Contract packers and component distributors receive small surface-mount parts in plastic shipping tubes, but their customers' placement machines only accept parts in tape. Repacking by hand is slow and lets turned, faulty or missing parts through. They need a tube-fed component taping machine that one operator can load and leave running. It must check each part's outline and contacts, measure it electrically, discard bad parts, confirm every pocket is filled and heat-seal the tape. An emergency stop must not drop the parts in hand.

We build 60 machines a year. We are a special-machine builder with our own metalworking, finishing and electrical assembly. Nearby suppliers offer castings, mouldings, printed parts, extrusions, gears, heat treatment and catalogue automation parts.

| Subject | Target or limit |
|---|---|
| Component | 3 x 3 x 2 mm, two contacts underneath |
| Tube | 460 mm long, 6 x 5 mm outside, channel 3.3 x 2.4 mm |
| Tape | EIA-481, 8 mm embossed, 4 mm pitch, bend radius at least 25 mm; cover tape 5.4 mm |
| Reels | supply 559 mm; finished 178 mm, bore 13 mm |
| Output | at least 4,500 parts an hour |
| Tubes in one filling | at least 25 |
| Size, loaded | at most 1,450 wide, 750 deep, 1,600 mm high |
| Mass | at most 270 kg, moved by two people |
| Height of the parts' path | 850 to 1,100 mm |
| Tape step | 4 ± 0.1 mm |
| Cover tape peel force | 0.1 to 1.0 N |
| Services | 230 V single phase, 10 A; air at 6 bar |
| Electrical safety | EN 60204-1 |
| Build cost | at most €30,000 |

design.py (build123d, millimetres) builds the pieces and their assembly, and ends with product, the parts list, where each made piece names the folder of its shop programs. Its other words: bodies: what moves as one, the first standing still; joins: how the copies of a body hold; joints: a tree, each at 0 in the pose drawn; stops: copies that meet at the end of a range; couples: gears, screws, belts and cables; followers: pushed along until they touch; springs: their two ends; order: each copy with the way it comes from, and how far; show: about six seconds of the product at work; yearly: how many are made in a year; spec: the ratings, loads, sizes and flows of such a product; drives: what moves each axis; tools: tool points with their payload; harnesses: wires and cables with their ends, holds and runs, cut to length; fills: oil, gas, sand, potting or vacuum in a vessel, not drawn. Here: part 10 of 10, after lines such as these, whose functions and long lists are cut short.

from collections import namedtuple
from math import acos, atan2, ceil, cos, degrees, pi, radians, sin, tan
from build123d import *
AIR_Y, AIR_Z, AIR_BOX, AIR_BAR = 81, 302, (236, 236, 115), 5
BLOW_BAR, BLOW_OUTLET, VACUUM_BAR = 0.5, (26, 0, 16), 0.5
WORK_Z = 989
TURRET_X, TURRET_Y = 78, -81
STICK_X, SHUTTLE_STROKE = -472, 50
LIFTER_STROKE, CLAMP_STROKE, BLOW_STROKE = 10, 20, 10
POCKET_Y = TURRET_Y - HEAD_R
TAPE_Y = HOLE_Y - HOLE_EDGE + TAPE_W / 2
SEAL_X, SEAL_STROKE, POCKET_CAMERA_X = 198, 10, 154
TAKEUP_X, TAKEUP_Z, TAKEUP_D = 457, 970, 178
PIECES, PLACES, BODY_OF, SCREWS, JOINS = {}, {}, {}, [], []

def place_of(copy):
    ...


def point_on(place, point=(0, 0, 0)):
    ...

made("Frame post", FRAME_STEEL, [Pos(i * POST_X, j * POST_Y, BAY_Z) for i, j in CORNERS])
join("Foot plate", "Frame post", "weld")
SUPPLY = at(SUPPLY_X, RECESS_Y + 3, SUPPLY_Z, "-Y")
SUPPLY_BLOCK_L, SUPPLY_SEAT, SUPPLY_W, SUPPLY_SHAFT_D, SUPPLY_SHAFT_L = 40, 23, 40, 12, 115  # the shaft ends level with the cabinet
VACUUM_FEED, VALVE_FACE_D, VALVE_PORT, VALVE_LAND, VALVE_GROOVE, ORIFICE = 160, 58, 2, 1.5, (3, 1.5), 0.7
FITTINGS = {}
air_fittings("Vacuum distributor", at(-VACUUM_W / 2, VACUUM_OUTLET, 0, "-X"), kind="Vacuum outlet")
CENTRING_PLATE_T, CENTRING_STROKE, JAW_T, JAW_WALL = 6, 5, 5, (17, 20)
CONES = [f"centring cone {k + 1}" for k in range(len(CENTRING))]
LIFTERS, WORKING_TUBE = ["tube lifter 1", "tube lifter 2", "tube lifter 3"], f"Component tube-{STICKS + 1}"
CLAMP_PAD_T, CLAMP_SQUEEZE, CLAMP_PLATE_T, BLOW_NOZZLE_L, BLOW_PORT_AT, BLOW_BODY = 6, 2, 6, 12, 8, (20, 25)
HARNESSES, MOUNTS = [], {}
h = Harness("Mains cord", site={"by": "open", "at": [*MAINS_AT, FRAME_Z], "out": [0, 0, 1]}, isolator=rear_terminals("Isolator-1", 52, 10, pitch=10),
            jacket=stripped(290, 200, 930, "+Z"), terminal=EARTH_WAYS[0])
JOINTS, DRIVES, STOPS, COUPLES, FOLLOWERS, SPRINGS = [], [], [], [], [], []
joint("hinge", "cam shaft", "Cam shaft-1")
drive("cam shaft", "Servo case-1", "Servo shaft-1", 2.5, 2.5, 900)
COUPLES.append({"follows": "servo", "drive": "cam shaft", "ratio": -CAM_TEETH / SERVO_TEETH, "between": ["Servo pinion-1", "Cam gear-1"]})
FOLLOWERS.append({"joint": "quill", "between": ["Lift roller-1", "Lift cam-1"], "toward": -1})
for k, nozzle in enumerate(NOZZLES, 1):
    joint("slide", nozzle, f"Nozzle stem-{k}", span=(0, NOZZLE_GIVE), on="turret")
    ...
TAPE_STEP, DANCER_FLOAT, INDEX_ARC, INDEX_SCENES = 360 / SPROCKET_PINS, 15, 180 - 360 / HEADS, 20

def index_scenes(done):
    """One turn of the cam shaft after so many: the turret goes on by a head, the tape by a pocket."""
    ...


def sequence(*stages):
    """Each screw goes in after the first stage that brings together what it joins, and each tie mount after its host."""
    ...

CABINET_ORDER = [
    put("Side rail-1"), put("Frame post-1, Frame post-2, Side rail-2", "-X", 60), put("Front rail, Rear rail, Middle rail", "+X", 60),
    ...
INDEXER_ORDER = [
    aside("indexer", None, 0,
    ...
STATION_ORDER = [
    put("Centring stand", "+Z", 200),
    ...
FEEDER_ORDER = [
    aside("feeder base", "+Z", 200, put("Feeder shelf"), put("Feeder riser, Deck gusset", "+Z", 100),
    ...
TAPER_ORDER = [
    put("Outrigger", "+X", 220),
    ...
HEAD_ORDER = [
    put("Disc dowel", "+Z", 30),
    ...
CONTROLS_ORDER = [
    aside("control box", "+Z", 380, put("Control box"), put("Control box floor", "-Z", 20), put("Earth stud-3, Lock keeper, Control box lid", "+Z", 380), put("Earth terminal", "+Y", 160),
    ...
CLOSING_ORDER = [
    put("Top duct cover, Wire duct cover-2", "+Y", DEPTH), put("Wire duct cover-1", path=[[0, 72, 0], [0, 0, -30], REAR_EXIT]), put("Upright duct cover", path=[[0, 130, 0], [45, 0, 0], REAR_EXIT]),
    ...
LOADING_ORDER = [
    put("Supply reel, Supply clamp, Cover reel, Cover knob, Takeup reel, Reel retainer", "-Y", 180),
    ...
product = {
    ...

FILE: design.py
    "pieces": PIECES,
    "bodies": {body: [copy for copy, owner in BODY_OF.items() if owner == body] for body in dict.fromkeys(BODY_OF.values())},
    "joins": JOINS,
    "joints": JOINTS,
    "drives": DRIVES,
    "stops": STOPS,
    "couples": COUPLES,
    "followers": FOLLOWERS,
    "springs": SPRINGS,
    "fills": [{"in": "Oil pan-1", "of": "mineral oil", "litres": 0.11}],
    # Supplies. Mains 230 V 6 A: cord, gland, isolator, terminal strip, main breaker (3 x 1.5 mm2), three 6 A branches (0.75 mm2).
    #   Branch 1, by the contactor: servo drive, and from it the servo (4 x 0.75 mm2 screened, and its feedback cable).
    #   Branch 2: vacuum pump; by the contactor, solid state relay 1, thermal cut-out and cartridge heater, and relay 2 and take-up motor.
    #   Branch 3: power supply, heat controller, monitor. Earth: cord, earth terminal, strip, backplate, frame, control box, sealing iron, motors.
    #   24 V 6.5 A from the power supply (0.75 mm2): vision computer; stepper drive, by the safety relay; interface board.
    #   The board fuses six circuits: panel, safety relay and valves, logic controller, fans, lamps, sensors (AWG24, 0.14 mm2).
    # Outputs. The logic controller switches twelve valves, buzzer, tower and ring lights by the board, and both drives by pulse cables.
    # Inputs. Safety relay: stop button, door switch, and the reset switch through the contactor's mirror contact. It takes off the
    #   servo's torque on two channels, and drops the contactor, the dump valve and the valves' and stepper's 24 V; the vacuum stays on.
    #   Logic controller: encoder, slot, tube and tape end sensors, four cylinder switches, fibre amplifiers, pressure switches, buttons, knob;
    #   its measuring module: test probes. Heat controller: thermocouple. Vision computer: both cameras.
    # Air: air unit, valve manifold (8 mm oiled at 5 bar, by the dump valve; 6 mm dry, by the blow regulator, at 0.5 bar), then 4 mm hoses.
    #   Valves: 1 shuttle, 2 tube clamp, 3 blow cylinder, 4 lifters, 5 and 11 centring jaws, 6 blow nozzle and track jets,
    #   7 vacuum that holds the queue, 8 purge, 9 reject, 10 place, 12 seal head. Every cylinder port has a throttle.
    # Vacuum: pump, distributor (8 mm), valve stator (6 mm), twelve heads; a branch to valves 7, 9 and 10 (4 mm).
    "harnesses": HARNESSES,
    "tools": [{"on": "Nozzle tip-10", "at": [TURRET_X, POCKET_Y, WORK_Z], "payload_kg": 0.002},
              {"on": "Takeup arbor-1", "at": [TAKEUP_X, TAPE_Y, TAKEUP_Z], "payload_kg": 0.3},
              {"on": "Supply hub-1", "at": point_on(SUPPLY, (0, 0, SUPPLY_SEAT)), "payload_kg": 4}],
    "order": sequence(*CABINET_ORDER, *INDEXER_ORDER, *STATION_ORDER, *FEEDER_ORDER, *TAPER_ORDER, *HEAD_ORDER, *CONTROLS_ORDER, *CLOSING_ORDER, *LOADING_ORDER),
    "show": [
        {"move": {"dancer": DANCER_FLOAT}, "seconds": 0.3},
        *(scene for k in range(3) for scene in (
            {"move": {"seal head": -SEAL_STROKE, **dict.fromkeys(CONES, CENTRING_STROKE)}, "seconds": 0.2},
            *index_scenes(k),
            {"move": {"seal head": 0, **dict.fromkeys(CONES, 0)}, "seconds": 0.3})),
        {"move": {"blow nozzle": -BLOW_STROKE, "tube clamp": -CLAMP_STROKE, "dancer": DANCER_FLOAT, "supply reel": -3}, "seconds": 0.5},
        {"move": dict.fromkeys(LIFTERS, -LIFTER_STROKE), "seconds": 0.4},
        {"move": {"shuttle": SHUTTLE_STROKE, "working tube": SHUTTLE_STROKE}, "seconds": 1},
    ],
    "spec": {
        "size": [1296, 636, 1447],
        "grams": 210000,
        "volts": 230,
        "watts": 1200,
        "bar": AIR_BAR,
        "hot": {"Cartridge heater-1": 180},
        "flows": [{"of": "air", "bar": VACUUM_BAR, "in": point_on(place_of("Nozzle tip-7"), (0, 0, 1)), "out": point_on(place_of("Vacuum elbow-1"), (0, 0, 2)), "bore": ORIFICE},
                  {"of": "air", "bar": BLOW_BAR, "in": point_on(place_of(FITTINGS["Valve stator-1"][2]), (0, 0, -8)), "out": point_on(place_of("Nozzle tip-10"), (0, 0, 1)), "bore": ORIFICE},
                  {"of": "air", "bar": BLOW_BAR, "in": point_on(place_of("Blow nozzle-1"), (-1, 0, BLOW_PORT_AT)), "out": point_on(place_of("Blow nozzle-1"), (0, 0, BLOW_NOZZLE_L - 1)), "bore": 1.2}],
        "mates": [["Tape track-1", "tape track 8"], ["Carrier tape-1", "tape 8"], ["Takeup arbor-1", "reel arbor"], ["Takeup reel-1", "reel 178", point_on(place_of("Takeup reel-1")), [0, 1, 0]], ["Air unit-1", "G1/4"]],
    },
}
